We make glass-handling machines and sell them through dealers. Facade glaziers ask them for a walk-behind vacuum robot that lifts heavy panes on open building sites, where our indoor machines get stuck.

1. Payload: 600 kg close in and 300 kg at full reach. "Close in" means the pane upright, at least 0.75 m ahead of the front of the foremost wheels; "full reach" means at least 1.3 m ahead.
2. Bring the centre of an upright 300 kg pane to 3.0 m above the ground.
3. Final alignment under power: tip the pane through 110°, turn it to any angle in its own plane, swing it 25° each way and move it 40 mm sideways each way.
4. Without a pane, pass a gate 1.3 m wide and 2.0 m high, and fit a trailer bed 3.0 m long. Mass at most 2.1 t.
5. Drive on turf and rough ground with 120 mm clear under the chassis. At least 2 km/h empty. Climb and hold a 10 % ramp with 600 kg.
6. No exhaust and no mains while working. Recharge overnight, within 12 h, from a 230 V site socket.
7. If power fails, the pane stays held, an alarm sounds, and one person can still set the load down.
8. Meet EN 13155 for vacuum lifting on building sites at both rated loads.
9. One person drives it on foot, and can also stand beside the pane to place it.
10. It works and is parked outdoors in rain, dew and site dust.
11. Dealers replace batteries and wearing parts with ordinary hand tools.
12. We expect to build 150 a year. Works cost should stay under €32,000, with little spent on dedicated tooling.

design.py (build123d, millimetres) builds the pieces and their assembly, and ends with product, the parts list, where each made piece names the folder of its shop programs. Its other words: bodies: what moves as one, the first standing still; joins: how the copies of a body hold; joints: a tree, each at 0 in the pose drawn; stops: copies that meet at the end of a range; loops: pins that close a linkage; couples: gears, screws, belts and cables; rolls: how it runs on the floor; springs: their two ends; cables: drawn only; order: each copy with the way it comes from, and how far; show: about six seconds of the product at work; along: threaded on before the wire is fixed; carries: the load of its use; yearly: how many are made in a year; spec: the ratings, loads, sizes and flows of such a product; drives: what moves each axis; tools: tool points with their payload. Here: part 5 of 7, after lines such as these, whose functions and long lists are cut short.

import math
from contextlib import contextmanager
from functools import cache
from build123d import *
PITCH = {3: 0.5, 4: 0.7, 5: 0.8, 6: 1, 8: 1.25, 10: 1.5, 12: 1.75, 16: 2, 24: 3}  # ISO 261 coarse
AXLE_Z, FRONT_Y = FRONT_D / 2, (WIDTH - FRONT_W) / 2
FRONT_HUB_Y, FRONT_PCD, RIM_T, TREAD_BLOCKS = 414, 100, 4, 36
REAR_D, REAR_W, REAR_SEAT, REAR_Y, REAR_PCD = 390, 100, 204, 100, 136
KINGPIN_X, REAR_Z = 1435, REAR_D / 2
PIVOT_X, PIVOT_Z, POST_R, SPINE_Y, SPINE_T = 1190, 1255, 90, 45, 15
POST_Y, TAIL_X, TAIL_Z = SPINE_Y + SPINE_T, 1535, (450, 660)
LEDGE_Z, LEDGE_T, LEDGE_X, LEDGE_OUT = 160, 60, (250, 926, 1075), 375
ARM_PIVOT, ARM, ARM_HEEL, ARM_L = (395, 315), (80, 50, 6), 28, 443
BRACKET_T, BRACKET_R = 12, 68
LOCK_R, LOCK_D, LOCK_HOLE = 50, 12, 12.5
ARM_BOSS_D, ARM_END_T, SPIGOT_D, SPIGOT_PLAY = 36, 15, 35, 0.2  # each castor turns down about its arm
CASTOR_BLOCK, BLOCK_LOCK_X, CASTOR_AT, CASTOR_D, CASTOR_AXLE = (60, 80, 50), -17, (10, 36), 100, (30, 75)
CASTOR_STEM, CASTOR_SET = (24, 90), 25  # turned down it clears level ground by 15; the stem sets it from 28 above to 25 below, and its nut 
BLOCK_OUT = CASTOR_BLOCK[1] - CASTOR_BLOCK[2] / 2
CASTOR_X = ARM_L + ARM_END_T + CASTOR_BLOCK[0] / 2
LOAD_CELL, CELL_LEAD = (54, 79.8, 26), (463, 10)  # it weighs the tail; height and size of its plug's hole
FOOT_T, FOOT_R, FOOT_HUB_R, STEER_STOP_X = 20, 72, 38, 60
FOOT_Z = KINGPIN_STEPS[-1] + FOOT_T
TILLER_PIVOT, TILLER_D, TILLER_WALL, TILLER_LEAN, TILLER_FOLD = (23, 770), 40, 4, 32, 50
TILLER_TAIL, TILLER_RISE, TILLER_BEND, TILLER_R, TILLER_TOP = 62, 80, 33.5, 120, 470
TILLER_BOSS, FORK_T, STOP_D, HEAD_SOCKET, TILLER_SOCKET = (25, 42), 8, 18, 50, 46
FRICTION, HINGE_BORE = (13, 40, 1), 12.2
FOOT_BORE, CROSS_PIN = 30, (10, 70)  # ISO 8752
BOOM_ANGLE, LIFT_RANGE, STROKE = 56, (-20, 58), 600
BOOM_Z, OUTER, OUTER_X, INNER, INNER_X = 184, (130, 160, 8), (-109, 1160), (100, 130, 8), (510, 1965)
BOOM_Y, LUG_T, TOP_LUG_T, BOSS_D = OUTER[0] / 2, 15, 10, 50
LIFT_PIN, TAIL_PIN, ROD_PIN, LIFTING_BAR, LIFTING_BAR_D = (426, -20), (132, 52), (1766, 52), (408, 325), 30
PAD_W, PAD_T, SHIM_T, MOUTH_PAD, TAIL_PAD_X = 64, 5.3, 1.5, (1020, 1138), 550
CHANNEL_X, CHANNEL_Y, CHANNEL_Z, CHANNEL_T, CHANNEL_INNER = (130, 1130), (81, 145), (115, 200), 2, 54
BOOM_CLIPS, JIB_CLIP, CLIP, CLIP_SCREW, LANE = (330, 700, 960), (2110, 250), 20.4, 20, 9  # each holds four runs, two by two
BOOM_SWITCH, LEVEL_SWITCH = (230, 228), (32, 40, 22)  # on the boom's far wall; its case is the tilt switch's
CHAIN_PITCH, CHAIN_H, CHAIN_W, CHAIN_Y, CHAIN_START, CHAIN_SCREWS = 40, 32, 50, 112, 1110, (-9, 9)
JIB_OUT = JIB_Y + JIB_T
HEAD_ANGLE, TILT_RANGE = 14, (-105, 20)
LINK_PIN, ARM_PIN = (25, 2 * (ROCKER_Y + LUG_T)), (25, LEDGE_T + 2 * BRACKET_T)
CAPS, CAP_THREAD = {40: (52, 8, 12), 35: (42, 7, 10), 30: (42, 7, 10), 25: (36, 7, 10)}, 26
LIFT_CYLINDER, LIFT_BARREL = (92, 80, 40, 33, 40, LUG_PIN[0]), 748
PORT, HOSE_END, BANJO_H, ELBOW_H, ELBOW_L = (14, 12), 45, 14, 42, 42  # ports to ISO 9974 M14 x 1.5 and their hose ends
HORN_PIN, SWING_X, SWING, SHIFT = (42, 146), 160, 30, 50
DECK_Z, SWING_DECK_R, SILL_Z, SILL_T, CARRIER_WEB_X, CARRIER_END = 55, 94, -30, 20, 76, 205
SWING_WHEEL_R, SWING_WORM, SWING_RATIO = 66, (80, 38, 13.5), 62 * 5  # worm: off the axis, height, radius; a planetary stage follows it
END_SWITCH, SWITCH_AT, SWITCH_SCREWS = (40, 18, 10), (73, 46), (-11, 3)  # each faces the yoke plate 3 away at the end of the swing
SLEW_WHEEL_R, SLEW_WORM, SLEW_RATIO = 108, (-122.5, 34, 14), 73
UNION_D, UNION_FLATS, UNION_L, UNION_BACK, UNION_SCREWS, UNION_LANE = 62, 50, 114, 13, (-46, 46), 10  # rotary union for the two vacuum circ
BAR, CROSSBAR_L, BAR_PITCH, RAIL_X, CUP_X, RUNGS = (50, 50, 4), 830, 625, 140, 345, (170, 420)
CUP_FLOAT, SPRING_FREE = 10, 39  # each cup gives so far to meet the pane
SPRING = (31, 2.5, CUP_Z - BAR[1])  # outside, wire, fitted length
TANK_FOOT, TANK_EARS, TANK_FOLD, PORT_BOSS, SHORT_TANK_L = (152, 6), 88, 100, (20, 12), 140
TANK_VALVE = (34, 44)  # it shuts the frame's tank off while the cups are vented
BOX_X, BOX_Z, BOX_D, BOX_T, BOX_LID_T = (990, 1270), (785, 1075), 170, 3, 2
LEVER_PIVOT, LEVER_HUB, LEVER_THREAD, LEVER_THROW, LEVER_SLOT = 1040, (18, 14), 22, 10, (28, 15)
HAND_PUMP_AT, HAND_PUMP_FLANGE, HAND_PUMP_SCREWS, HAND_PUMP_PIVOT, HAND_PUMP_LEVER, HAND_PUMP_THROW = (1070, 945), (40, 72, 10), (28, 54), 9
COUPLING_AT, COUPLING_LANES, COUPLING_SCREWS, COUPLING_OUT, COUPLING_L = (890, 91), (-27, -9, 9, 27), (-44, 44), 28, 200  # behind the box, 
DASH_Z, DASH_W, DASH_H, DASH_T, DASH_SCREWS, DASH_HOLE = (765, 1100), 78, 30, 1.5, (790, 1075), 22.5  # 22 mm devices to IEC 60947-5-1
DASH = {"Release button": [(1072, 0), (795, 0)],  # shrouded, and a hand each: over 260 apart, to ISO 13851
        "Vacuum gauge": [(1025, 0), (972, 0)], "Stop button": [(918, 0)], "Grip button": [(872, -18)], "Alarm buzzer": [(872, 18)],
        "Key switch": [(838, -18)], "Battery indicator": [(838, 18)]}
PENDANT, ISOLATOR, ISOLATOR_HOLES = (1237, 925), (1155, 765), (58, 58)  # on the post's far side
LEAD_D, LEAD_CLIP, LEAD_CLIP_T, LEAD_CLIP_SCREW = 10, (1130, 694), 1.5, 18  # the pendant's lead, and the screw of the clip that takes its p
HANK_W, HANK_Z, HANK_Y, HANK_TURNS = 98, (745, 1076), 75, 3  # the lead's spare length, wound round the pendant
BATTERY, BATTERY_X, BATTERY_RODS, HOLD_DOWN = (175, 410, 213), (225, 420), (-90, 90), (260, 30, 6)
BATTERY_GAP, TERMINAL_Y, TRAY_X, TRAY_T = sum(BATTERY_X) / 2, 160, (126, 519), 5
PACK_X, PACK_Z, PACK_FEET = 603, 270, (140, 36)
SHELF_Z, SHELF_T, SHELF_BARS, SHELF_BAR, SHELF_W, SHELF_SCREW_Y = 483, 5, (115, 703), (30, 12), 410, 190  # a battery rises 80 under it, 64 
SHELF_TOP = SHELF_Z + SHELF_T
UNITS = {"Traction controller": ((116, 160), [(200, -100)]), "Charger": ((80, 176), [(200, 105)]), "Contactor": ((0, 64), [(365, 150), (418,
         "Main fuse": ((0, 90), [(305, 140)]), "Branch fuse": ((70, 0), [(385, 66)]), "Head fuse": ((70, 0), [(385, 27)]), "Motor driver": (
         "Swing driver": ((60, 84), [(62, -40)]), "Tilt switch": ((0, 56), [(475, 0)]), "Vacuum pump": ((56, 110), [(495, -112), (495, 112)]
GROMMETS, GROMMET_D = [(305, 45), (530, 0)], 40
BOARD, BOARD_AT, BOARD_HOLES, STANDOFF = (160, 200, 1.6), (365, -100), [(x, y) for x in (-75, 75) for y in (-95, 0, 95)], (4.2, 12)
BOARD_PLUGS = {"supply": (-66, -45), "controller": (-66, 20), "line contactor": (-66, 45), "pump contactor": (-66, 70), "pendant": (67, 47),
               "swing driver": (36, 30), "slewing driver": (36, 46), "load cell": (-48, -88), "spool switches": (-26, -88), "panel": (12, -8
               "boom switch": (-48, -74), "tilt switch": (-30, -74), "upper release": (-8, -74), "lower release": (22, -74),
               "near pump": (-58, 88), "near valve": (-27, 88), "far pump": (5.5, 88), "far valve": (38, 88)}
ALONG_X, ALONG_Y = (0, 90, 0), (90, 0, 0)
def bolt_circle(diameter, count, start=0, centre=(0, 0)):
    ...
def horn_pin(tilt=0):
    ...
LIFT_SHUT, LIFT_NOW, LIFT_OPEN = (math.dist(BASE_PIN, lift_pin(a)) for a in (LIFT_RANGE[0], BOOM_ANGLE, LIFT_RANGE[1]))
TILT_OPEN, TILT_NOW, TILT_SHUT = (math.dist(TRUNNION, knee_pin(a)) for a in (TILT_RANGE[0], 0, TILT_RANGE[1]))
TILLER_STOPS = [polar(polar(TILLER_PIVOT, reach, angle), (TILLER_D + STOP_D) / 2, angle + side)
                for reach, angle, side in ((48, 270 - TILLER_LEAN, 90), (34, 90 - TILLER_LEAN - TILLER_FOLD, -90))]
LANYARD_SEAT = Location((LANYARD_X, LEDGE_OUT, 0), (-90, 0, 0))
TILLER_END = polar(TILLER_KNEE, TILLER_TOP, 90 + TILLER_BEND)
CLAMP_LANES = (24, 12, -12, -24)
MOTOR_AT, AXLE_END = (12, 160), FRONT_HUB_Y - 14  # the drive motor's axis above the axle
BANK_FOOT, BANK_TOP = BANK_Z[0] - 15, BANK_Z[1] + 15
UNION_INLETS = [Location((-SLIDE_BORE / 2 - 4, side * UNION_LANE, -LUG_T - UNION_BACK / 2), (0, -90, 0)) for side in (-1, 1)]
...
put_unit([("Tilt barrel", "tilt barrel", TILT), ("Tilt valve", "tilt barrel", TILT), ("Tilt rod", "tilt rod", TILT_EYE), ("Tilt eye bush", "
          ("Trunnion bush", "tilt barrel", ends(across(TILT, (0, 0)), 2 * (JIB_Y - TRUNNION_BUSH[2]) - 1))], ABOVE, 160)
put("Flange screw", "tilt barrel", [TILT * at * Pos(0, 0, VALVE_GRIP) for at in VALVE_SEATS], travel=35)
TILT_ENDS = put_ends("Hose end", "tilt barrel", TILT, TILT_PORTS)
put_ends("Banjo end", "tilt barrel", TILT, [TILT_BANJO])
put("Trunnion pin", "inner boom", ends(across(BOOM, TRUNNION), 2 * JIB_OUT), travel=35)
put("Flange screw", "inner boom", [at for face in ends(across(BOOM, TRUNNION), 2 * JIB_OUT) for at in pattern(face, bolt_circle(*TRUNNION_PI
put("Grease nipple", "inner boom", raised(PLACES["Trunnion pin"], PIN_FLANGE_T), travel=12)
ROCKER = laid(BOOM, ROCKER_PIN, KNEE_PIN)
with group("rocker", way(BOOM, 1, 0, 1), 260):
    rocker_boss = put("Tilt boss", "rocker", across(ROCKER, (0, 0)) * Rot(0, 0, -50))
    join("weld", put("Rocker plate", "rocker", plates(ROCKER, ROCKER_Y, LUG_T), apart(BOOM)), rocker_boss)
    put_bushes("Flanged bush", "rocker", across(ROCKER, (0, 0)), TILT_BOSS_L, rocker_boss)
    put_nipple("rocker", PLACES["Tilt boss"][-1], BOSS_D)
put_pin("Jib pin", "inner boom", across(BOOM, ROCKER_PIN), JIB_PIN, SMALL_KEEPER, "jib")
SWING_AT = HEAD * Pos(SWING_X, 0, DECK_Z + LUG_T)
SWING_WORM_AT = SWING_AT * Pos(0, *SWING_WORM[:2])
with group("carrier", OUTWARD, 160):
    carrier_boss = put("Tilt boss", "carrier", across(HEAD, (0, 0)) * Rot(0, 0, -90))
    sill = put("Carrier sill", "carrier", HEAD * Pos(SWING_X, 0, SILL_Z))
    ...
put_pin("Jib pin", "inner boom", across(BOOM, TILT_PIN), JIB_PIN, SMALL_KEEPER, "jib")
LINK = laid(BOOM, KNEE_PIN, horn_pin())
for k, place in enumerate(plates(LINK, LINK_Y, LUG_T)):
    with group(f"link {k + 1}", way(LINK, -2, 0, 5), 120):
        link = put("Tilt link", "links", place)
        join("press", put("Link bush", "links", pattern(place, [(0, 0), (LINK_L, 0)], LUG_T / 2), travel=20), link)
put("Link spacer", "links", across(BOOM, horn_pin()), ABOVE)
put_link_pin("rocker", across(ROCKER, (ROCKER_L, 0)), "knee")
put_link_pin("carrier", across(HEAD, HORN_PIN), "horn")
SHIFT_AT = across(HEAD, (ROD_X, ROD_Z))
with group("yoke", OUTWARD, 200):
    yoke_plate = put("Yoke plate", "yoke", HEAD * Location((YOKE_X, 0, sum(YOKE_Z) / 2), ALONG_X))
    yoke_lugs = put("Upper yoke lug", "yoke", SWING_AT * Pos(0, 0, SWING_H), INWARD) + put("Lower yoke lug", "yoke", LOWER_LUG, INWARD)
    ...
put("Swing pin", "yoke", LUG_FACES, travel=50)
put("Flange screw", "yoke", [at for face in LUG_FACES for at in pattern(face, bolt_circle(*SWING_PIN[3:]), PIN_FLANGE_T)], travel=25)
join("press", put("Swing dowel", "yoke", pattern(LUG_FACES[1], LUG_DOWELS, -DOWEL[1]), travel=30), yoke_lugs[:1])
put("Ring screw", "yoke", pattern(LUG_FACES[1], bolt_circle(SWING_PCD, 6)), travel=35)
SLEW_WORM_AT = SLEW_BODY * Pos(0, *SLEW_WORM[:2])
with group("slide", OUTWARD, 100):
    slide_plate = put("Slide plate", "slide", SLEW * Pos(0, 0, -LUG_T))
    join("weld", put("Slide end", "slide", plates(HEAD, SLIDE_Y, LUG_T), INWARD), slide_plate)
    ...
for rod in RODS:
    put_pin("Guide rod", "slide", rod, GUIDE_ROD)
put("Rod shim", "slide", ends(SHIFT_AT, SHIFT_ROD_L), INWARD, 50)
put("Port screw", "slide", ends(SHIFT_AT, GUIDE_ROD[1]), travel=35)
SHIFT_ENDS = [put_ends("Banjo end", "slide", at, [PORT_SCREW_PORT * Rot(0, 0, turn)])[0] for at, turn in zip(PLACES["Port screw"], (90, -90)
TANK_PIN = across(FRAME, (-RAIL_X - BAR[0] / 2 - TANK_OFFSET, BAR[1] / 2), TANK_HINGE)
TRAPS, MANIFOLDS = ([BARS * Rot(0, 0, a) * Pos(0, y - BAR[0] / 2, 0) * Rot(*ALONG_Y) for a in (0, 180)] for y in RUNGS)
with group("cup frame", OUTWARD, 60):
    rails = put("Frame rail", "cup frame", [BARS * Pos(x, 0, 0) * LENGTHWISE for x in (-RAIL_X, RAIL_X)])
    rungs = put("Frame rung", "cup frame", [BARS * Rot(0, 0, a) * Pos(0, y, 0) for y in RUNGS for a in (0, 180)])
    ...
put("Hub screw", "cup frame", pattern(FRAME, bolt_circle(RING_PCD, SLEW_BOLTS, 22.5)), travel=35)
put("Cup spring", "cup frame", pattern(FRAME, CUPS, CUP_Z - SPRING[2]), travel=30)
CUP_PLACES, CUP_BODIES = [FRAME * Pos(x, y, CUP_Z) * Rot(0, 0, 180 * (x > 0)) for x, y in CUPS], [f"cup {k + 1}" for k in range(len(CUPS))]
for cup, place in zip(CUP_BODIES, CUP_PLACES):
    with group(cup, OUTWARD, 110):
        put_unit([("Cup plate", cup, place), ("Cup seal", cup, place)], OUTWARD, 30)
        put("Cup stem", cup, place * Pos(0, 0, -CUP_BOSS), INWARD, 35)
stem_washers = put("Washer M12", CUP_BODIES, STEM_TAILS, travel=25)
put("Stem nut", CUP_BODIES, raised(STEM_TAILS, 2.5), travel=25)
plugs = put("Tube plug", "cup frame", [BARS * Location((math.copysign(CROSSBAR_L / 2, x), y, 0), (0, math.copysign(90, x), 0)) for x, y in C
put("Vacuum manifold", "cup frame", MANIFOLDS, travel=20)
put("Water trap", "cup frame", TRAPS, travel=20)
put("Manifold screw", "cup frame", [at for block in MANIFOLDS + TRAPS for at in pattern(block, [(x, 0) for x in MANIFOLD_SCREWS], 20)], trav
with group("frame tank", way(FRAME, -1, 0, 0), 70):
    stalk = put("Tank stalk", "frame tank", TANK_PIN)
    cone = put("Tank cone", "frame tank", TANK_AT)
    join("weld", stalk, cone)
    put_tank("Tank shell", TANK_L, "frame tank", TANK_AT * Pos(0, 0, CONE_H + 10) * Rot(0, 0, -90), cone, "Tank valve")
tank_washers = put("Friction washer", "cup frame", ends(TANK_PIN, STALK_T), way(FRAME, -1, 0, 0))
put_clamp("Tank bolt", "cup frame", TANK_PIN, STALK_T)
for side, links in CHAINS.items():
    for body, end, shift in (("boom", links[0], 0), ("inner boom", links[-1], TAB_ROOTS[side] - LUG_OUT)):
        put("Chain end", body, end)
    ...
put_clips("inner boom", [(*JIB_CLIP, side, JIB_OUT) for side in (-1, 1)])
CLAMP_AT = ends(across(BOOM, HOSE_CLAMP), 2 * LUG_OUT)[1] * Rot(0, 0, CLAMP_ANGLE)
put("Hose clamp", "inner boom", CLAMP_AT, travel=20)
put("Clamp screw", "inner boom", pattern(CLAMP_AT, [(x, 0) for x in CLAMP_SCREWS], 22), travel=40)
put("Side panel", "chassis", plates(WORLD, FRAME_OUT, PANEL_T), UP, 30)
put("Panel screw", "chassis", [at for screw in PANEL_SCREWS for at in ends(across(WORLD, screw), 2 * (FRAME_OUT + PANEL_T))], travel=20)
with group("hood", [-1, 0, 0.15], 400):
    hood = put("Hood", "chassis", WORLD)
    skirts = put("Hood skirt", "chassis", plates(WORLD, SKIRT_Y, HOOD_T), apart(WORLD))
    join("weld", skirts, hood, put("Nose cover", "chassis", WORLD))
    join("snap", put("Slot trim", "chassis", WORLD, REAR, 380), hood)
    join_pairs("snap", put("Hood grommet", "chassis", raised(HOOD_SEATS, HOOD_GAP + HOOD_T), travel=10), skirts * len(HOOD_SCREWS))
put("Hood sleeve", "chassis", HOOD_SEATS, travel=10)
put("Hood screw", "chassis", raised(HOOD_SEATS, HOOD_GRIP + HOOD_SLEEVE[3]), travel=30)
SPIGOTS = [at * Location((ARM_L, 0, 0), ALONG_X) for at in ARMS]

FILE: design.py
CASTORS = [at * Pos(CASTOR_X + CASTOR_AT[0], side * CASTOR_AT[1], CASTOR_BLOCK[2] / 2 + CASTOR_SET) for side, at in zip((-1, 1), ARMS)]
BLOCK_LOCKS = [ends(across(at, (CASTOR_X + BLOCK_LOCK_X, 0)), 2 * BLOCK_OUT)[k] for k, at in enumerate(ARMS)]
CASTOR_AXLES = [across(at, CASTOR_AXLE) for at in CASTORS]
for side, at, turn, spigot, castor, axle, lock, comes in zip(SIDES, ARMS, (FLIP, WORLD), SPIGOTS, CASTORS, CASTOR_AXLES, BLOCK_LOCKS, apart(WORLD)):
    arm_body = side + " outrigger"
    with group(arm_body, comes, 120):
        arm = put("Outrigger arm", arm_body, at)
        join("weld", put("Outrigger boss", arm_body, at, travel=70), arm)
        with group(side + " spigot", REAR, 20):
            arm_end = put("Arm end", arm_body, spigot)
            join("weld", put("Castor spigot", arm_body, spigot, travel=20), arm_end)
        join("weld", arm_end, arm)
        put("Castor block", side + " leg", at * Pos(CASTOR_X, 0, 0) * turn, REAR, 70)
        tip = spigot * Pos(0, 0, ARM_END_T + CASTOR_BLOCK[0] + 0.5)
        put("Pin cap", arm_body, tip, travel=10)
        put("Pin screw, thread lock", arm_body, tip * Pos(0, 0, CAPS[SPIGOT_D][1]), travel=32)
        put("Castor nut", side + " leg", castor * Pos(0, 0, -CASTOR_SET), travel=20)
        put_unit([("Castor stem", side + " leg", castor), ("Castor fork", side + " swivel", castor), ("Castor wheel", side + " castor", axle)], UP, CASTOR_STEM[1])
        put("Leg lock pin", side + " leg lock", lock, travel=95)
    put_pin("Outrigger pin", "chassis", at, ARM_PIN)
    put("Lock pin", side + " lock", at * Pos(LOCK_R, 0, LEDGE_T / 2 + BRACKET_T), travel=100)
put("Panel screw", "chassis", [at * LANYARD_SEAT for at in PLACES["Ledge"]], travel=20)
for wheel, centre, hub in zip(FRONT_WHEELS, ends(AXLE, 2 * FRONT_Y), ends(AXLE, 2 * FRONT_HUB_Y)):
    put_unit([("Front rim", wheel, centre), ("Front tyre", wheel, centre)], way(centre), 180)
    put("Wheel nut", wheel, pattern(hub, bolt_circle(FRONT_PCD, 4, 10), RIM_T), travel=30)
with group("tiller foot", UP, 30):
    tiller_foot = put("Tiller foot", "steering", KINGPIN * Pos(0, 0, FOOT_Z - FOOT_T))
    forks = put("Tiller fork", "steering", plates(KINGPIN, TILLER_BOSS[1] / 2 + FRICTION[2], FORK_T), UP)
    join("weld", forks, tiller_foot)
    join("weld", put("Tiller stop", "steering", [across(KINGPIN, at) for at in TILLER_STOPS], travel=70), forks[1:])  # free in the near fork, so that the bolt can draw it in
join("press", put("Cross pin", "steering", across(KINGPIN, (0, FOOT_Z - FOOT_T / 2), CROSS_PIN[1] / 2), travel=80), tiller_foot)
TILLER_PIN = across(TILLER, (0, 0))
with group("tiller", way(TILLER), 110):
    tiller = put("Tiller", "tiller", TILLER)
    join("weld", put("Tiller boss", "tiller", TILLER_PIN, travel=50), tiller)
    PLUG_AT = TILLER * Location((-TILLER_D / 2, 0, TILLER_SOCKET), (0, -90, 0))
    put("Tiller plug", "tiller", PLUG_AT, travel=15)
    BUTTON_AT = GRIP * Pos(0, 0, TILLER_HEAD[-1][0])
    put_unit([("Tiller head", "tiller", GRIP), ("Belly button", "tiller", BUTTON_AT), ("Throttle wing", "tiller", ends(across(BUTTON_AT, (6, 52)), 68))], way(GRIP), 60)
    grip_head, grip_tail = ends(across(GRIP, (0, HEAD_SOCKET / 2)), 76)
    put("Grip bolt", "tiller", grip_head, travel=95)
    put("Nut M8", "tiller", grip_tail, travel=20)
tiller_washers = put("Friction washer", "steering", ends(TILLER_PIN, TILLER_BOSS[1]), UP)
put_clamp("Tiller bolt", "steering", TILLER_PIN, TILLER_BOSS[1])


def hinge(name, on, moves, place, span=None, axis=None, **more):
    return {"name": name, "type": "hinge", "on": on, "moves": moves, "at": point(place), "axis": axis or way(place), **({"range": list(span)} if span else {}), **more}


def slide(name, on, moves, place, span, **more):
    return {"name": name, "type": "slide", "on": on, "moves": moves, "at": point(place), "axis": way(place), "range": list(span), **more}


def loop(first, second, place):
    return {"between": [first, second], "at": point(place), "axis": FAR}


JOINTS = [
    *[hinge(wheel, "chassis", wheel, hub, axis=NEAR) for wheel, hub in zip(FRONT_WHEELS, ends(AXLE, 2 * FRONT_Y))],
    hinge("steering", "chassis", "steering", KINGPIN * Pos(0, 0, TAIL_Z[0]), (-90, 90), after={"tiller": 35}, holds_by="hand"),
    *[hinge(wheel, "steering", wheel, hub, axis=NEAR) for wheel, hub in zip(REAR_WHEELS, ends(REAR_AXLE, 2 * REAR_Y))],
    hinge("tiller", "steering", "tiller", TILLER_PIN, (0, TILLER_FOLD), FAR, holds_by=[tiller_washers[0], "Tiller boss-1"]),
    hinge("lift", "chassis", "boom", BOOM, [a - BOOM_ANGLE for a in LIFT_RANGE], FAR),
    hinge("lift foot", "chassis", "lift barrel", LIFT, (-9, 1), FAR),
    slide("lift stroke", "lift barrel", "lift rod", LIFT * Pos(0, 0, LIFT_BARREL), (LIFT_SHUT - LIFT_NOW, LIFT_OPEN - LIFT_NOW)),
    slide("telescope", "boom", "inner boom", TUBES * Location((MOUTH_PAD[0], 0, 0), ALONG_X), (-STROKE, 0)),
    hinge("tilt", "inner boom", "carrier", HEAD, TILT_RANGE, FAR),
    hinge("rocker", "inner boom", "rocker", ROCKER, (-66, 20), FAR),
    hinge("links", "rocker", "links", LINK, (-30, 40), FAR),
    hinge("trunnion", "inner boom", "tilt barrel", TILT, (-18, 4), FAR),
    slide("tilt stroke", "tilt barrel", "tilt rod", TILT, (TILT_SHUT - TILT_NOW, TILT_OPEN - TILT_NOW)),
    hinge("swing", "carrier", "yoke", SWING_AT, (-SWING, SWING)),
    hinge("swing worm", "carrier", "swing worm", SWING_WORM_AT * Rot(*ALONG_X)),
    slide("shift", "yoke", "slide", SHIFT_AT, (-SHIFT, SHIFT)),
    hinge("rotation", "slide", "cup frame", SLEW),
    hinge("slewing worm", "slide", "slewing worm", SLEW_WORM_AT * Rot(*ALONG_X)),
    hinge("tank fold", "cup frame", "frame tank", TANK_PIN, (0, TANK_FOLD), holds_by=[tank_washers[0], "Tank stalk-1"]),
]
LOOPS = [loop("lift rod", "boom", across(BOOM, LIFT_PIN)), loop("links", "carrier", across(BOOM, horn_pin())), loop("tilt rod", "rocker", LINK)]
STOPS = [{"joint": joint, "at": at, "between": pair} for joint, at, pair in [
    ("steering", -90, ["Tiller foot-1", "Steering stop-1"]), ("steering", 90, ["Tiller foot-1", "Steering stop-1"]),
    ("tiller", 0, ["Tiller-1", "Tiller stop-1"]), ("tiller", TILLER_FOLD, ["Tiller-1", "Tiller stop-2"]),
    ("tank fold", 0, ["Tank stalk-1", "Frame rail-1"]), ("tank fold", TANK_FOLD, ["Tank stalk-1", "Frame rail-1"])]]

for k, (side, at, axle) in enumerate(zip(SIDES, ARMS, CASTOR_AXLES)):
    swung = {side + " lock": 100, side + " outrigger": 90}
    JOINTS += [slide(side + " lock", "chassis", side + " lock", at * Pos(LOCK_R, 0, 0), (0, 100), loose=True),
               hinge(side + " outrigger", "chassis", side + " outrigger", at, (0, 90), (DOWN, UP)[k], after={side + " lock": 100}),
               hinge(side + " leg", side + " outrigger", side + " leg", SPIGOTS[k] * Pos(0, 0, CASTOR_X - ARM_L), after={**swung, side + " leg lock": 95}, holds_by="hand"),
               slide(side + " leg lock", side + " leg", side + " leg lock", BLOCK_LOCKS[k], (0, 95), loose=True),
               hinge(side + " swivel", side + " leg", side + " swivel", CASTORS[k] * Pos(0, 0, 16), after=swung),
               hinge(side + " castor", side + " swivel", side + " castor", axle)]
    STOPS += [{"joint": side + " outrigger", "at": angle, "between": [f"Outrigger arm-{k + 1}", f"Ledge-{k + 1}"]} for angle in (0, 90)]
for k, (name, at) in enumerate(zip(LEVER_BODIES, LEVER_HUBS)):
    JOINTS.append(hinge(name, "chassis", name, at, (-LEVER_THROW, LEVER_THROW), REAR, holds_by="hand"))
    STOPS += [{"joint": name, "at": angle, "between": [f"Lever hub-{k + 1}", "Valve bank-1"]} for angle in (-LEVER_THROW, LEVER_THROW)]
JOINTS.append(hinge("hand pump", "chassis", "pump lever", PUMP_LEVER, (0, 2 * HAND_PUMP_THROW), REAR, holds_by="hand"))
STOPS += [{"joint": "hand pump", "at": angle, "between": ["Pump lever-1", "Hand pump-1"]} for angle in (0, 2 * HAND_PUMP_THROW)]
SPRINGS = []  # a cup can also turn on its stem as far as its tube allows
for k, (cup, place) in enumerate(zip(CUP_BODIES, CUP_PLACES)):
    JOINTS.append(slide(cup, "cup frame", cup, place * Pos(0, 0, -SPRING[2]), (-CUP_FLOAT, 0)))
    STOPS += [{"joint": cup, "at": at, "between": [copy, f"Cup guide-{k + 1}"]} for at, copy in ((-CUP_FLOAT, f"Cup plate-{k + 1}"), (0, stem_washers[k]))]
    SPRINGS.append({"copy": f"Cup spring-{k + 1}", "from": ["cup frame", point(place, z=-SPRING[2])], "to": [cup, point(place)]})
for side, links in CHAINS.items():
    JOINTS += [hinge(f"{side} link {k}", f"{side} link {k - 1}" if k > 1 else "boom", f"{side} link {k}", links[k], (-6 * (k > 1) - bend, 32 - bend), NEAR, limp=True)
               for k, bend in enumerate(BENDS[side][:-1]) if k]
    LOOPS.append(loop(f"{side} link {len(links) - 2}", "inner boom", links[-1]))

# Cylinders are rated at 160 bar and peak at the relief's 200, the telescope outward at its own relief's 110; the pump gives 5 L/min, less where the bank's restrictors are set lower.
# Their levers change with the angle: the tilt's rating takes its shortest, 72 of 161; the lift's takes 325 of 285 to 426
# Only the transaxle has a brake as such: holding valves hold the cylinders, and the worms lock themselves
# One motor drives both front wheels through the differential; each is listed with half of it
# The wheels' speed is that of the full field, 2.4 km/h; the controller weakens it for 4 km/h on the level. The brake holds on 15 % and stops the laden machine at 0.15 g.
DRIVES = [
    *[{"joint": wheel, "by": ["Drive motor-1", f"Half shaft-{k + 1}"], "rated": 210, "peak": 620, "speed": 180, "brake": True} for k, wheel in enumerate(FRONT_WHEELS)],
    {"joint": "lift", "by": ["Lift barrel-1", "Lift rod-1"], "rated": 26000, "peak": 32500, "speed": 2.5, "brake": True},
    {"joint": "telescope", "by": ["Telescope barrel-1", "Telescope rod-1"], "rated": 18500, "peak": 21500, "speed": 42, "brake": True},
    {"joint": "tilt", "by": ["Tilt barrel-1", "Tilt rod-1"], "rated": 4650, "peak": 5850, "speed": 6, "brake": True},
    {"joint": "swing", "by": ["Swing gearmotor-1", "Swing worm-1"], "rated": 1850, "peak": 1990, "speed": 2.4, "brake": True},
    {"joint": "shift", "by": ["Shift barrel-1", "Shift rod-1"], "rated": 14000, "peak": 17500, "speed": 20, "brake": True},
    {"joint": "rotation", "by": ["Slewing gearmotor-1", "Slewing worm-1"], "rated": 650, "peak": 1300, "speed": 7, "brake": True},
]
COUPLES = [{"follows": "swing worm", "drive": "swing", "ratio": SWING_RATIO, "between": ["Swing worm-1", "Swing ring-1"], "unit": True},
           {"follows": "slewing worm", "drive": "rotation", "ratio": SLEW_RATIO, "between": ["Slewing worm-1", "Slewing ring-1"], "unit": True}]
FREE_LINKS = {"near": (12, 13, 14, 24, 25, 26), "far": (13, 14, 15, 16, 28, 29, 30)}


def telescope(stroke):
    """The telescope so far in, with each chain rolled back along its channel by half as much."""
    move = {"telescope": -stroke}
    for side, bends in BENDS.items():
        for k in set(range(1, len(bends) - 1)) - set(FREE_LINKS[side]):
            whole, part = divmod(max(k - stroke / (2 * CHAIN_PITCH), 0), 1)
            move[f"{side} link {k}"] = round(bends[int(whole)] * (1 - part) + bends[int(whole) + 1] * part - bends[k], 2)
    return move


SHOW = [
    {"move": {"tank fold": TANK_FOLD, "tiller": 35}, "seconds": 0.5},
    *[{"move": {**telescope(STROKE * k / 4), "lift": -14 * k, "tilt": -HEAD_ANGLE * k / 4}, "seconds": 0.35, "steady": True} for k in (1, 2, 3, 4)],
    {"move": {"roll": 500}, "seconds": 0.9},
    {"move": {"swing": 20, "shift": SHIFT, "steering": 40}, "seconds": 0.7},
    {"move": {"swing": 0, "shift": 0, "steering": 0}, "seconds": 0.5},
    *[{"move": {**telescope(STROKE * k / 4), "lift": -20 - 9 * k, "tilt": -50 + 9 * k}, "seconds": 0.35, "steady": True} for k in (3, 2, 1, 0)],
    {"move": {"rotation": 180}, "seconds": 1.3},
]


# ---------------------------------------------------------------- cables, hoses and tubes
# 24 V: two 12 V 120 Ah blocks in series, main fuse 250 A, isolator, 35 mm2 cable. Behind the isolator:
#   Line contactor, 250 A, held in by RUN. Every drive hangs behind it, so a stop button cuts them all and sets the brake:
#     Traction controller (200 A): drive motor (63 A, 190 A peak), its field (8 A) and its brake (1 A). It reads the tiller head, runs only with DRIVE, and creeps at 1 km/h unless it gets FAST.
#     Pump contactor: power pack (110 A).
#     Head fuses and two H-bridges with ramp, which run only with ALLOW. Each motor (13 A) is on 2.5 mm2 through the coupling and the near chain:
#       25 A, motor driver limited to 26 A: slewing motor, 1300 N m.
#       15 A, swing driver limited to 14 A: swing motor, 1990 N m of the 2000 that its gears bear. Its cable also has three cores for the two end switches; each stops its own way at the driver.
#   Branch fuse 40 A, 6 mm2 cable: to the charger (15 A; the sealed mains inlet's earth goes to its case and to the post) and to the relay board.
#   Relay board (15 A at most), with a fuse for each branch:
#     5 A   each vacuum circuit, whatever the key and the stop buttons do. Its valve unit runs the pump (2.5 A) by a relay, from -75 kPa to -80, and gives GOOD while it grips with -70 kPa or stands at release.
#     2 A   WATCH, also ahead of the key, for the buzzer. If WATCH fails, the buzzer sounds from its own cell, unless both valves stand at release and so close its MUTE loop.
#     7.5 A key switch. KEY feeds the battery indicator. RUN is KEY behind the panel's stop button, the charger's interlock and the pendant's stop button. It feeds:
#           the line contactor, the traction controller, the load cell, the boom and tilt switches, and the pendant, whose buttons work the eight valve solenoids (0.8 A) and the two drivers;
#           the vacuum valves (0.2 A), which stay where they were last put: at grip by a button on the panel or the pendant, at release by the panel's two buttons together.
# Release: each button has a lead, a plug and a relay of its own. One relay switches the plus of each valve's coil, which it else holds to ground; the other its minus.
#   So no one short, stuck button or welded contact lets go, and either button sounds the buzzer while it is closed.
# Interlocks: each signal is live while all is well, so a broken lead, a pulled plug or a blown fuse bars the move.
#   LOW     boom switch: the boom stands under 15 degrees.
#   LEVEL   tilt switch: the chassis stands within 3 degrees.
#   SAFE    load cell, which weighs the tail: the rear wheels carry 300 kg with LOW, and 400 without. The rated loads leave 370 with the boom level and 420 at 15 degrees.
#   HEAVY   load cell: they carry 600 kg.
#   STEADY  LOW or LEVEL. A raised load travels on level ground only; slopes are taken with the boom low and the load uphill.
#   ALLOW   SAFE, or the key's sprung position to set a load down: lowering, tilt, shift, swing and rotation.
#   DRIVE   ALLOW and STEADY: travel.
#   FAST    HEAVY and LOW: full speed.
#   HOIST   DRIVE, SAFE and both GOOD: raising and extending.
#   The buzzer sounds while SAFE, STEADY or a GOOD is missing. The spool switches answer to lever and solenoid alike, and the pump contactor hangs on their chain of changeover contacts:
#   on HOIST while a spool stands at raise or extend, else on ALLOW, and on RUN to draw the telescope in.
# Oil: power pack to valve bank and back; from the bank two hoses each to the lift, telescope, tilt and shift cylinders (the last four through the far chain).
#   With no power the hand pump draws from the return line, whose end lies under the oil, and feeds the bank against the power pack's check valve. The hand levers then work every cylinder
#   through its own holding valve: first the telescope in (60 double strokes), then the boom down (120 to level).
# Vacuum: two circuits, each of pump, valve unit, tank, gauge, water trap, manifold and three alternate cups; their tubes pass the near chain and end at each side of the rotary union.
#   The frame's tank joins the red circuit through its own valve, so it keeps its vacuum while the cups are vented, and adds it at the next grip.
#   At -70 kPa and a friction of 0.5 each cup holds 2.3 kN along an upright pane: all six 2.3 times 600 kg, and one circuit twice 300 kg.
#   Where EN 13155 asks that of one circuit, on building sites, a heavier pane is also slung to the frame's four eyes.
# Slack: the loop round the boom's tail pays out as the boom comes down; at tilt and swing the runs pass close to the axis.
RUBBER, RED_CABLE, RED_TUBE, BLUE_TUBE = "black rubber", "#a82018 rubber", "#b3261e plastic", "#1f5fbf plastic"
CABLES = []


def on(body, frame, *points):
    """Corners of a run on one body."""
    return [(body, Vector(*point(frame, *p)), None) for p in points]


def fixed(*points):
    return on("chassis", WORLD, *points)


def run(d, finish, *stretches, bend=5):
    """A cable by its corners, each rounded to so many diameters where its legs allow."""
    stops = [stop for stretch in stretches for stop in stretch]
    legs = [b[1] - a[1] for a, b in zip(stops, stops[1:])]
    wants = [0, *[0 if stop[2] else bend * d * math.tan(math.radians(u.get_angle(v)) / 2) for stop, u, v in zip(stops[1:], legs, legs[1:])], 0]
    room = [min(1, leg.length / max(a + b, 1e-9)) for leg, a, b in zip(legs, wants, wants[1:])]
    through = []
    for k, (body, here, course) in enumerate(stops):
        u, v = legs[max(k - 1, 0)].normalized(), legs[min(k, len(legs) - 1)].normalized()
        cut = wants[k] * min(room[max(k - 1, 0):k + 1])
        for at, direction in [(here - u * cut, u), (here + v * cut, v)] if cut > 1 else [(here, course or u)]:
            if not through or math.dist(through[-1][1], at) > 2:
                through.append([body, [round(c, 1) for c in at], [round(c, 3) for c in direction]])
    CABLES.append({"d": d, "finish": finish, "through": through})


def plug(name, rise):
    """Up from a plug of the relay board to that height."""
    x, y = BOARD_AT[0] + BOARD_PLUGS[name][0], BOARD_AT[1] + BOARD_PLUGS[name][1]
    return fixed((x, y, SHELF_Z + STANDOFF[1] + BOARD[2] + 9), (x, y, rise))


def drop(x, y, z, rise):
    """Down from that height onto a terminal."""
    return fixed((x, y, rise), (x, y, z))


def back(stretch):
    return stretch[::-1]


def straight(body, end, lead=25):
    """Out of a straight hose end."""
    return on(body, end, (0, 0, HOSE_END), (0, 0, HOSE_END + lead))


def sideways(body, end, height, lead=25):
    """Out of a banjo or an elbow."""
    return on(body, end, (ELBOW_L, 0, height), (ELBOW_L + lead, 0, height))


def gate(y, z):
    """Through a gate of the bulkhead."""
    return fixed((720, y, z), (960, y, z))


def in_clip(lane, wall, z):
    """A run's y and z in a clip on that wall."""
    return wall + math.copysign(CLIP / 2 + LANE * (lane % 2 - 0.5), wall), z + LANE * (lane // 2 - 0.5)


def through_jib_clip(lane, side):
    return on("inner boom", BOOM, *[(JIB_CLIP[0] + x, *in_clip(lane, side * JIB_OUT, JIB_CLIP[1])) for x in (-45, 45)])


def along_boom(side, lane):
    """Round the boom's tail, forward behind the channel's wall, back into the chain and through it."""
    s, links, column, row = 1 if side == "near" else -1, CHAINS[side], lane % 2, lane // 2
    out, y, inward = s * (97 + 9 * column), s * (CHAIN_Y + 9 * lane - 13.5), in_clip(lane, s * BOOM_Y, BOOM_Z)
    stretch = on("boom", BOOM, (-160 - 9 * row, out, 215 + 9 * row), (-45, out, 216 + 9 * row), (115, out, 128 + 9 * row), (215, out, inward[1]), (295, *inward), (990, *inward), (1070, y, 193),
                 (CHAIN_START + 32, y, 193), (CHAIN_START + 32, y, CHANNEL_Z[0] + CHANNEL_T + CHAIN_H / 2))
    for k in [*range(0, len(links) - 2, 2), len(links) - 1]:
        body = "boom" if k == 0 else "inner boom" if k == len(links) - 1 else f"{side} link {k}"
        stretch.append((body, Vector(*point(links[k], CHAIN_PITCH / 2, s * CHAIN_Y - y)), Vector(*way(links[k], 1, 0, 0))))
    return stretch + on("inner boom", links[-1], (CHAIN_PITCH + 10 + 6 * lane, s * CHAIN_Y - y, 0))


def to_the_coupling(lane):
    """By the near gate and up behind the valve box."""
    y, z, (x, lane_y, foot) = -145 - 9 * (lane % 2), 690 + 10 * (lane // 2), point(LINES[lane], z=-COUPLING_L / 2)
    return gate(y, z) + fixed((x - 120, lane_y, z), (x, lane_y, z), (x, lane_y, foot))


def to_the_head(lane):
    """From the coupling along the boom, through the clamp on the nose and the clip on the jib."""
    riser = on("chassis", LINES[lane], (0, 0, COUPLING_L / 2), (0, 0, COUPLING_L / 2 + 55)) + fixed((1350 - 9 * (lane // 2), -97 - 9 * (lane % 2), 1140))
    clamp = on("inner boom", CLAMP_AT, (-44 - CLAMP_LANES[lane] / 3, CLAMP_LANES[lane], 11), (56 + CLAMP_LANES[lane] / 2, CLAMP_LANES[lane], 11))
    return riser + along_boom("near", lane) + clamp + on("inner boom", BOOM, (2005, 88 + LANE * (lane % 2), 200 + LANE * (lane // 2))) + through_jib_clip(lane, 1)


# ---- battery, contactors, traction and pump motors
POST_Z, (FUSE_X, FUSE_Y), (LINE, PUMP) = BATTERY_TOP + 15, UNITS["Main fuse"][1][0], UNITS["Contactor"][1]
FUSE_Z, STUD_Z, CONTROLLER_Z, CONTROL_PLUG, PACK_STUD = SHELF_TOP + 36, SHELF_TOP + 82, SHELF_TOP + 60, (200, -145), PACK_Z + 76
PLUS, MINUS = (BATTERY_X[1], TERMINAL_Y, POST_Z), (BATTERY_X[0], TERMINAL_Y, POST_Z)
run(10, RED_CABLE, fixed((BATTERY_X[0], -TERMINAL_Y, POST_Z), (BATTERY_X[1], -TERMINAL_Y, POST_Z)))
run(10, RED_CABLE, fixed(PLUS, (311, 45, POST_Z), (311, 45, 575)), drop(FUSE_X, FUSE_Y - 26, FUSE_Z, 575))
for start, y, z in (((FUSE_X, FUSE_Y + 26, FUSE_Z), 146, ISOLATOR[1] + 12), ((LINE[0], LINE[1] + 13, STUD_Z), 130, ISOLATOR[1] - 12)):
    run(10, RED_CABLE, back(drop(*start, 645)), fixed((520, y, 680)), gate(y, 680)[:1], fixed((1010, y, 680), (1060, POST_Y + 22, z), (ISOLATOR[0] - 36, POST_Y + 22, z)))
run(10, RED_CABLE, fixed((LINE[0], LINE[1] - 13, STUD_Z + 4), (PUMP[0], PUMP[1] - 13, STUD_Z + 4)))
run(10, RED_CABLE, back(drop(LINE[0], LINE[1] - 13, STUD_Z, 620)), drop(245, -50, CONTROLLER_Z, 620))
PASS_X, (BRANCH_X, BRANCH_Y), (HEAD_X, HEAD_Y), BRANCH_Z = GROMMETS[1][0], UNITS["Branch fuse"][1][0], UNITS["Head fuse"][1][0], SHELF_TOP + 28
run(10, RED_CABLE, back(drop(PUMP[0], PUMP[1] + 13, STUD_Z, 630)), fixed((435, 0, 630), (PASS_X - 10, 0, 630), (PASS_X - 10, 0, POST_Z + 10)), drop(PACK_X - 20, -170, PACK_STUD, POST_Z + 10))
run(6, RED_CABLE, back(drop(LINE[0] + 3, LINE[1] + 13, STUD_Z, 605)), drop(BRANCH_X + 15, BRANCH_Y, BRANCH_Z, 605))
run(6, RED_CABLE, back(drop(PUMP[0], PUMP[1] - 13, STUD_Z, 612)), drop(HEAD_X + 15, HEAD_Y, BRANCH_Z, 612))
run(10, RUBBER, fixed(MINUS, (299, 45, POST_Z), (299, 45, 595)), drop(215, -50, CONTROLLER_Z, 595))
run(10, RUBBER, fixed(MINUS, (300, 125, POST_Z + 2), (470, 125, POST_Z + 2), (PACK_X + 20, 40, POST_Z)), drop(PACK_X + 20, -170, PACK_STUD, POST_Z))
for x, y, rise in ((155, 66, 585), (185, 92, 600)):
    run(10, RUBBER, back(drop(x, -50, CONTROLLER_Z, rise)), drop(82, y, AXLE_Z + MOTOR_AT[1] + 28, rise))
run(6, RUBBER, back(drop(170, -50, CONTROLLER_Z - 12, 592)), drop(82, 79, AXLE_Z + MOTOR_AT[1] + 28, 592))  # field
run(5, RUBBER, back(drop(*CONTROL_PLUG, CONTROLLER_Z, 572)), fixed((110, -95, 562), (MOTOR_AT[0], 135, 530), (MOTOR_AT[0], 135, AXLE_Z + MOTOR_AT[1] + 50)))  # brake
for finish, x in ((RED_CABLE, 0), (RUBBER, 1)):  # charger and board, each on the branch fuse and on the controller's minus
    ends_at = [(BRANCH_X - 15, BRANCH_Y, BRANCH_Z), (215, -50, CONTROLLER_Z)][x]
    run(5, finish, back(drop(230 - 20 * x, 160 - 110 * x, SHELF_TOP + 66, 590)), drop(*ends_at, 590))
    run(6, finish, [(body, at + Vector(0, 5 * x - 2.5, 0), None) for body, at, _ in plug("supply", 630 - 50 * x)], drop(*ends_at, 630 - 50 * x))
run(5, RUBBER, plug("controller", 605), drop(CONTROL_PLUG[0] + 16, CONTROL_PLUG[1], CONTROLLER_Z, 605))
run(4, RUBBER, plug("charger", 640), drop(230, 70, SHELF_TOP + 66, 640))  # interlock
for name, (x, y) in (("line contactor", LINE), ("pump contactor", PUMP)):
    run(5, RUBBER, plug(name, 555), fixed((x - 20, 20, 555), (x + 20, 95, 520), (x, y - 21, 520)))

# ---- control panel, mains inlet, pendant, load cell, tilt and boom switches, tiller head and valve bank
BACKS = {name: [(PIVOT_X + POST_R + DASH_H - 40, y, z) for z, y in spots] for name, spots in DASH.items()}


def into_panel(y, z, end, lane):
    """By a gate, round the post's rear edge and up inside it to a device."""
    return gate(y, z) + fixed((1325, y, z), (1325, lane, z + 8), (1250, lane, z + 16), (1250, lane, end[2] - 50), (1250, *end[1:]), end)


def pendant_lead():
    """Through its clip, in a hank round the pendant, and up into the pendant's foot."""
    _, wall, level = point(LEAD_CLIP_AT, 0, LEAD_CLIP_SCREW, LEAD_D / 2 + LEAD_CLIP_T)
    front, rear, (low, high) = PENDANT[0] - HANK_W / 2, PENDANT[0] + HANK_W / 2, HANK_Z
    lanes = [HANK_Y + LEAD_D * k for k in range(HANK_TURNS + 1)]
    turns = [at for y, onward in zip(lanes, lanes[1:]) for at in ((rear, y, high), (front, y, high), (front, y, low), (rear, onward, low))]
    y = lanes[-1]
    return fixed((LEAD_CLIP[0] - 60, wall, level), (rear, wall, level), *turns, (rear, y, high), (front, y, high), (front, y, PENDANT[1]),
                 (front + 12, y + 65, low - 25), (PENDANT[0], y + 6, low - 25), (PENDANT[0], y + 6, PENDANT[1] - 130))


run(8, RUBBER, plug("panel", 672), into_panel(-76, 672, BACKS["Key switch"][0], -18))
for name, y, z, end in zip(("upper release", "lower release"), (-90, 88), (672, 702), BACKS["Release button"]):  # each on a lead of its own, by another gate
    run(4, RUBBER, plug(name, z - 12), into_panel(y, z, end, math.copysign(8, y)))
WIRED = sorted((at for name, spots in BACKS.items() if name not in ("Vacuum gauge", "Release button") for at in spots), key=lambda at: at[::-1])
for a, b in zip(WIRED, WIRED[1:]):
    run(4, RUBBER, fixed(a, (1252, *a[1:]), (1252, *b[1:]), b))
run(8, RUBBER, back(drop(230, 105, SHELF_TOP + 66, 650)), fixed((480, 116, 698)), gate(116, 698), fixed((1030, 116, 698)), on("chassis", MAINS_AT, (-100, 0, 30), (-46, 0, 30)))
run(3, "#7fa32a plastic", on("chassis", MAINS_AT, (-18, -32, 12), (-18, -46, 12)), on("chassis", POST_EARTH, (0, 6.5, 2.5)))
run(LEAD_D, RUBBER, plug("pendant", 650), fixed((520, 100, 690)), gate(100, 690), pendant_lead())
run(5, RUBBER, plug("load cell", 660), fixed((500, 84, 678)), gate(84, 678), fixed((1020, 76, 724), (1020, 0, 724), (1060, 0, 560), (1330, 0, CELL_LEAD[0]), (KINGPIN_X - LOAD_CELL[1] / 2, 0, CELL_LEAD[0])))
TILT_SWITCH = UNITS["Tilt switch"][1][0]
run(5, RUBBER, plug("tilt switch", 565), drop(*TILT_SWITCH, SHELF_TOP + LEVEL_SWITCH[2], 565))
run(5, RUBBER, plug("boom switch", 665), fixed((520, 132, 700)), gate(132, 700), fixed((1290, 132, 700), (1326, 82, 740), (1326, 82, 1130)),
    on("boom", BOOM, (-150, -82, 232), (150, -82, 232)), on("boom", BOOM_SWITCH_AT, (0, LEVEL_SWITCH[1] / 2, LEVEL_SWITCH[2] - 5)))
for name, d, x, y in (("valve bank", 9, 1130, -134), ("spool switches", 5, 1158, -120)):
    run(d, RUBBER, plug(name, 672), gate(y, 672), fixed((x, -122, 672), (x, -122, BANK_FOOT)))
run(6, RUBBER, back(drop(CONTROL_PLUG[0] - 16, CONTROL_PLUG[1], CONTROLLER_Z, 635)), fixed((480, -150, 670)), gate(-150, 670), fixed((1200, -150, 670), (1300, -192, 670), (1385, -150, 670), (1335, -60, 670), (1335, 0, 676)),
    on("steering", KINGPIN, (-74, 0, 698), (-62, 0, 748)), on("tiller", PLUG_AT, (-50, 0, 13), (-24, 0, 13)), bend=4)
run(5, RUBBER, on("tiller", PLUG_AT, (0, 0, -6), (0, 0, -28)), on("tiller", TILLER, (8, 0, TILLER_RISE + 38), (TILLER_END[0] + 8, 0, TILLER_END[1] + 5)), bend=4)

# ---- oil
for k, s in enumerate((-1, 1)):
    x, y, _ = point(BANK_ENDS[2 + k])
    run(13, RUBBER, straight("chassis", PACK_ENDS[k]), fixed((PASS_X + 5, 7 * s, SHELF_Z - 25), (PASS_X + 5, 7 * s, 690)), gate(y + 8 * s, 690), fixed((x, y, 690)), straight("chassis", BANK_ENDS[2 + k])[:1], bend=4)
    run(10, RUBBER, straight("chassis", BANK_ENDS[k], 100 + 12 * k), fixed((1030 + 12 * k, y, 755 - 12 * k), (1030 + 12 * k, 20, 748), (990, 80 + 12 * k, 752), (860, 80 + 12 * k, 782)),
        on("lift barrel", LIFT, (-150, 66 + 12 * k, 515)), back(sideways("lift barrel", LIFT_ENDS[k], BANJO_H, 110)), bend=4)


def from_the_bank(port):
    end, height = (BANK_ELBOWS + BANK_BANJOS)[port], (ELBOW_H, BANJO_H)[port // 3]
    y, z = -94 - 10 * (port % 3), BANK_TOP + height
    return sideways("chassis", end, height, 10) + fixed((BOX_X[1] - 6, y, z), (1312 + 10 * (port // 3), y, z))


for k in (0, 1):
    out = 88
    run(8, RUBBER, from_the_bank(k), fixed((1350 + 9 * k, -out, 1140)), on("boom", BOOM, (-156 - 9 * k, out, 206 + 9 * k), (-45, out, 207 + 9 * k), (92, out + 4, 98 + 9 * k)),
        back(straight("boom", TELE_ENDS[k], 30 + 9 * k)))
for lane in range(4):
    k = lane % 2
    crossing = from_the_bank(2 + lane) + fixed((1340 + 9 * k, -100, 1125 + 9 * (lane // 2)), (1345 + 9 * k, 97 + 9 * k, 1130 + 9 * (lane // 2))) + along_boom("far", lane)
    if lane < 2:
        run(8, RUBBER, crossing, on("inner boom", BOOM, (1700, -98 - 9 * k, 490)), on("tilt barrel", TILT, (-104, -100, -115 - 12 * k), (-104, -14 - 30 * k, -115 - 12 * k)),
            back(straight("tilt barrel", TILT_ENDS[k], 45 - 12 * k)))
    else:
        # Over the top of the head, crossing the swing's axis, and down in a bow that pays out as the slide moves
        y, bow = (-5, 5)[k], (-100, 100)[k]
        run(8, RUBBER, crossing, on("inner boom", BOOM, (1880, -100 - 9 * k, 470), (2005, -90 - 9 * k, 290)), through_jib_clip(k, -1), on("inner boom", BOOM, (2250, -88 + 10 * k, 160)),
            on("carrier", HEAD, (12, -88 + 10 * k, 0), (12, -88 + 10 * k, 170), (40, -60 + 10 * k, 262), (SWING_X - 30, y, 262)), on("yoke", HEAD, (SWING_X + 40, y, 262), (SWING_X + 110, bow, 290)),
            back(sideways("slide", SHIFT_ENDS[k], BANJO_H, 150)))

# ---- head motors, their drivers and the swing's end switches
for lane, (name, (x, y)) in enumerate(zip(("slewing driver", "swing driver"), UNITS["Motor driver"][1] + UNITS["Swing driver"][1])):
    sockets = [(x + 20, y + dy, SHELF_TOP + 40) for dy in (-24, -8, 8, 24)]
    run(6, RED_CABLE, back(drop(HEAD_X - 15, HEAD_Y - 9 + 18 * lane, BRANCH_Z, 612)), drop(*sockets[3], 612))
    run(6, RUBBER, back(drop(215, -50, CONTROLLER_Z, 580)), drop(*sockets[2], 580))
    run(4, RUBBER, plug(name, 615), drop(*sockets[1], 600))
    run(8, RUBBER, back(drop(*sockets[0], 595)), fixed((300, -165 + 30 * lane, 665), (480, -145 - 9 * lane, 690)), to_the_coupling(lane))
run(8, RUBBER, to_the_head(1), on("inner boom", BOOM, (2250, 100, 146)), on("carrier", HEAD, (14, 100, -12), (0, SWING_WORM[0] + 34, 200), (58, SWING_WORM[0] + 34, 200)))
run(8, RUBBER, to_the_head(0), on("inner boom", BOOM, (2250, 80, 184)), on("carrier", HEAD, (40, 80, 22), (55, 80, -55), (SWING_X - 40, 40, -100)),
    on("yoke", HEAD, (SWING_X + 40, -30, -105)), on("slide", HEAD, (290, -150, -130), (355, -150, -130)))
SWITCH_SIDES = [on("carrier", at, (-4, -side * END_SWITCH[1] / 2, -5), (-4, -side * 34, -5)) for side, at in zip((-1, 1), SWITCHES)]
run(3, RUBBER, SWITCH_SIDES[0], back(SWITCH_SIDES[1]))
run(3, RUBBER, on("carrier", SWITCHES[1], (-END_SWITCH[0] / 2, 0, -5), (-END_SWITCH[0] / 2 - 10, 0, -5)), on("carrier", HEAD, (95, 110, DECK_Z - 5), (95, 110, DECK_Z + 30)))

# ---- vacuum
CIRCUITS = ((0, 3, 4), (5, 2, 1))  # the cups of each

for k, (side, s, tube) in enumerate(zip(SIDES, (-1, 1), (RED_TUBE, BLUE_TUBE))):
    (pump_x, pump_y), (valve_x, valve_y), port_z = UNITS["Vacuum pump"][1][k], UNITS["Vacuum valve"][1][k], SHELF_TOP + 46
    fitting = PLACES["Tank fitting"][k]
    run(5, RUBBER, plug(side + " pump", 575), fixed((455, pump_y + 30, 590)), drop(pump_x, pump_y + 30, SHELF_TOP + 72, 590))
    run(6, RUBBER, plug(side + " valve", 620), fixed((480, 36 * s, 620)), drop(valve_x - 24, valve_y, SHELF_TOP + 68, 605))
    run(8, tube, back(drop(pump_x, pump_y - 22, SHELF_TOP + 116, 642)), fixed((540, 40 * s, 642)), drop(valve_x + 2, valve_y, port_z, 642))
    run(8, tube, on("chassis", fitting, (0, 0, 18), (0, 0, 48)), fixed((*point(fitting, z=48)[:2], 585)), drop(valve_x + 17, valve_y, port_z, 585))
    run(6, RUBBER, fixed((valve_x + 40, valve_y, SHELF_TOP + 22), (690, 44 * s, SHELF_TOP + 22), (690, 44 * s, 690), (740, 74 * s, 702)),
        into_panel(74 * s, 702, BACKS["Vacuum gauge"][k], 32 * s)[1:])
    turn, y = Rot(0, 0, 180 * k), UNION_LANE * s
    manifold_y = RUNGS[1] - BAR[0] / 2 - 32
    run(8, RUBBER, back(drop(valve_x + 32, valve_y, port_z, 700)), fixed((valve_x + 20, -100, 700)), to_the_coupling(2 + k))
    run(8, RUBBER, to_the_head(2 + k), on("inner boom", BOOM, (2250, 78 + 10 * k, 160)),
        on("carrier", HEAD, (12, 78 + 10 * k, 0), (12, 78 + 10 * k, 160), (40, 50 + 10 * k, 225 + 10 * k), (SWING_X - 30, y, 240)), on("yoke", HEAD, (SWING_X + 60, y, 240)),
        on("slide", SLEW * UNION_INLETS[k], (0, 0, 120), (0, 0, 0)))
    run(8, tube, on("cup frame", SLEW * UNION_OUTLETS[k], (0, 0, 0), (0, 0, 20)), on("cup frame", TRAPS[k], (MANIFOLD_PORTS[0], 0, 54), (MANIFOLD_PORTS[0], 0, 32)))
    run(8, tube, on("cup frame", TRAPS[k], (MANIFOLD_PORTS[-1], 19, 10), (MANIFOLD_PORTS[-1], 53, 10)), on("cup frame", FRAME * turn, (8, 240, 78), (8, 310, BAR[1] / 2), (8, manifold_y, BAR[1] / 2)))
    for cup, port, lane in zip(CIRCUITS[k], (-8, 24, -24), (-40, 60, -96)):
        x, y, z = ((FRAME * turn).inverse() * CUP_PLACES[cup] * Pos(*CUP_PORT) * Pos(18, 0, 0)).position
        middle = [(lane, y, 62), (lane, 270, 62), (port, 270, 34)] if y > manifold_y else [(lane, y, 62), (lane, 230, 62), (port, 310, BAR[1] / 2)]
        run(8, tube, on(CUP_BODIES[cup], FRAME * turn, (x, y, z)), on("cup frame", FRAME * turn, (x - math.copysign(50, x), y, z), *middle, (port, manifold_y, BAR[1] / 2)))
run(8, RED_TUBE, on("cup frame", FRAME, (-50, RUNGS[1] - 35, BAR[1] / 2), (-88, RUNGS[1] - 35, BAR[1] / 2), (-88, 330, 62), (-228, 250, 62)),  # past the hinge's axis
    on("frame tank", PLACES["Tank valve"][0], (0, 0, TANK_VALVE[1] + 36), (0, 0, TANK_VALVE[1])))


# ---------------------------------------------------------------- pieces
BLUE, BLACK, ZINC = "#1163c4 paint", "#15181c paint", "zinc steel"
S355, S235, DC01, ALLOY, FREE_CUTTING = "structural steel S355", "mild steel S235", "steel DC01", "alloy steel 42CrMo4", "free-cutting steel 11SMnPb30"


def made(material, finish, *names):
    return {name: {"folder": name.lower().replace(" ", "_"), "material": material, "finish": finish} for name in names}


def bought(title, material, finish, grams, threads=()):
    return {"bought": title, "material": material, "finish": finish, "grams": grams, **({"threads": list(threads)} if threads else {})}


def thread(size, start, end, male=False, pitch=None):
    return {"male": male, "d": size, "pitch": pitch or PITCH[size], "from": list(start), "to": list(end)}


def port_threads(places, depth=PORT[1]):
    return [thread(PORT[0], point(at), point(at, z=-depth), pitch=1.5) for at in places]


def hose_end(title, grams):
    return bought(title + " M14 x 1.5, crimped, 250 bar", "steel", ZINC, grams, [thread(PORT[0], (0, 0, 0), (0, 0, 2 - PORT[1]), True, 1.5)])


def device(title, finish, grams):
    return bought(title, "ABS", finish, grams, [thread(22, (0, 0, 0), (0, 0, -16), True, 1.5)])


TRANSAXLE = "transaxle 420 N m: separately excited DC motor 24 V 1500 W 3000 rpm, gearbox 100:1 with differential, spring-applied brake 8 N m"
FRONT_WHEEL, REAR_WHEEL = "foam-filled turf wheel 430 x 230, 4 x 100", "foam-filled ribbed wheel 390 x 100, 5 x 136"
LIFT_RAM = f"hydraulic cylinder 80/40 x {LIFT_OPEN - LIFT_SHUT:.0f}, 200 bar, with self-lubricating bushes and a counterbalance valve"
TELE_RAM = "hydraulic cylinder 50/32 x 600, 200 bar, with holding valve and 110 bar relief on the full bore"
TILT_RAM, SHIFT_RAM = f"hydraulic trunnion cylinder 80/35 x {TILT_OPEN - TILT_SHUT:.0f}, 200 bar, with bushes and holding valve", "hydraulic double-rod cylinder 40/22 x 100, 200 bar, ported through its hollow rod"
SWING_DRIVE = "part-turn slewing drive: DC motor 24 V 250 W, gearbox 24:1, self-locking worm reducer 62:1 of 400 N m at 80 mm centres, planetary output stage 5:1 of 2000 N m"
UNION, LINE_COUPLING = "rotary union for vacuum, two passages, 8 mm push-in ports", "four-way bulkhead coupling: two 8 mm tubes and two keyed five-pole plugs of 30 A"
SLEWING_DRIVE = "slewing drive 7 inch: DC motor 24 V 250 W, gearbox 35:1 and self-locking worm reducer 73:1"
CUP, CHAIN, CASTOR = "vacuum suction cup 300 mm, NBR on aluminium", "nylon cable chain 26 x 38, pitch 40, with strain relief in its ends", "heavy swivel castor 100 mm, cast nylon, 900 kg, M24 x 90 stem"
TILLER_UNIT, VALVE_BANK = "tiller head 24 V with butterfly throttle and belly switch", "solenoid valve bank 24 V 20 W: four 4/3 sections with hand levers, spool switches, restrictors and pilot check valves"
EMERGENCY_PUMP = "double-acting hydraulic hand pump 12 cm3, 200 bar, flange mounted, with check valves and lever"
LOWER_TAPER, UPPER_TAPER, BALL_BEARING = "tapered roller bearing 32010", "tapered roller bearing 30207", "sealed ball bearing 6207"

PIECES = {
    **made(S355, BLUE, "Floor", "Bulkhead", "Foot lug", "Post boss", "Post web", "Tail plate", "Spine plate", "Tail deck", "Tail sole", "Side frame", "Nose apron", "Axle seat", "Ledge", "Weight rest",
           "Outrigger bracket", "Outrigger arm", "Outrigger boss", "Arm end", "Castor spigot", "Castor block", "Lift boss",
           "Outer boom", "Boom end", "Collar half", "Boom cheek", "Lift lug", "Eye boss", "Top lug", "Lifting bar", "Tilt boss",
           "Rocker plate", "Tilt link", "Link spacer", "Carrier sill", "Carrier web", "Carrier side", "Carrier deck", "Yoke plate", "Upper yoke lug", "Lower yoke lug", "Yoke ear",
           "Guide sleeve", "Slide plate", "Slide end", "Frame rail", "Frame rung", "Middle arm", "Bar saddle", "Crossbar", "Hub plate", "Cup guide", "Tank lug", "Tank stalk", "Strap eye"),
    **made(S355, BLACK, "Kingpin", "Rear axle", "Kingpin housing", "Kingpin flange", "Hub barrel", "Hub flange", "Tiller foot", "Tiller fork", "Tiller stop", "Tiller boss", "Inner boom",
           "Nose packer", "Nose plate", "Chain tab", "Chain arm", "Jib web", "Jib sole", "Jib cheek"),
    **made(S235, BLUE, "Shelf bar", "Battery tray", "Side panel", "Tank shell", "Short tank shell", "Tank foot", "Port boss"),
    **made(S235, BLACK, "Counterweight", "Outer weight", "Ballast block", "Tiller"),
    **made(S235, ZINC, "Shelf", "Battery bar", "Hub spacer"),
    **made(DC01, BLUE, "Tank lid", "Tank cone"),
    **made(DC01, BLACK, "Hood", "Nose cover", "Hood skirt", "Valve box", "Valve box lid", "Hose guard", "Control panel", "Board cover"),
    **made(DC01, ZINC, "Chain channel", "Mouth shim", "Tail shim"),
    **made(S355, ZINC, "Pin keeper", "Small keeper", "Link keeper", "Pad frame", "Cell spacer"),
    **made(ALLOY, "chrome", "Pivot pin", "Lift pin", "Boom pin", "Jib pin", "Foot pin", "Link pin", "Outrigger pin", "Guide rod", "Trunnion pin", "Swing pin"),
    **made(ALLOY, ZINC, "Cup stem"),
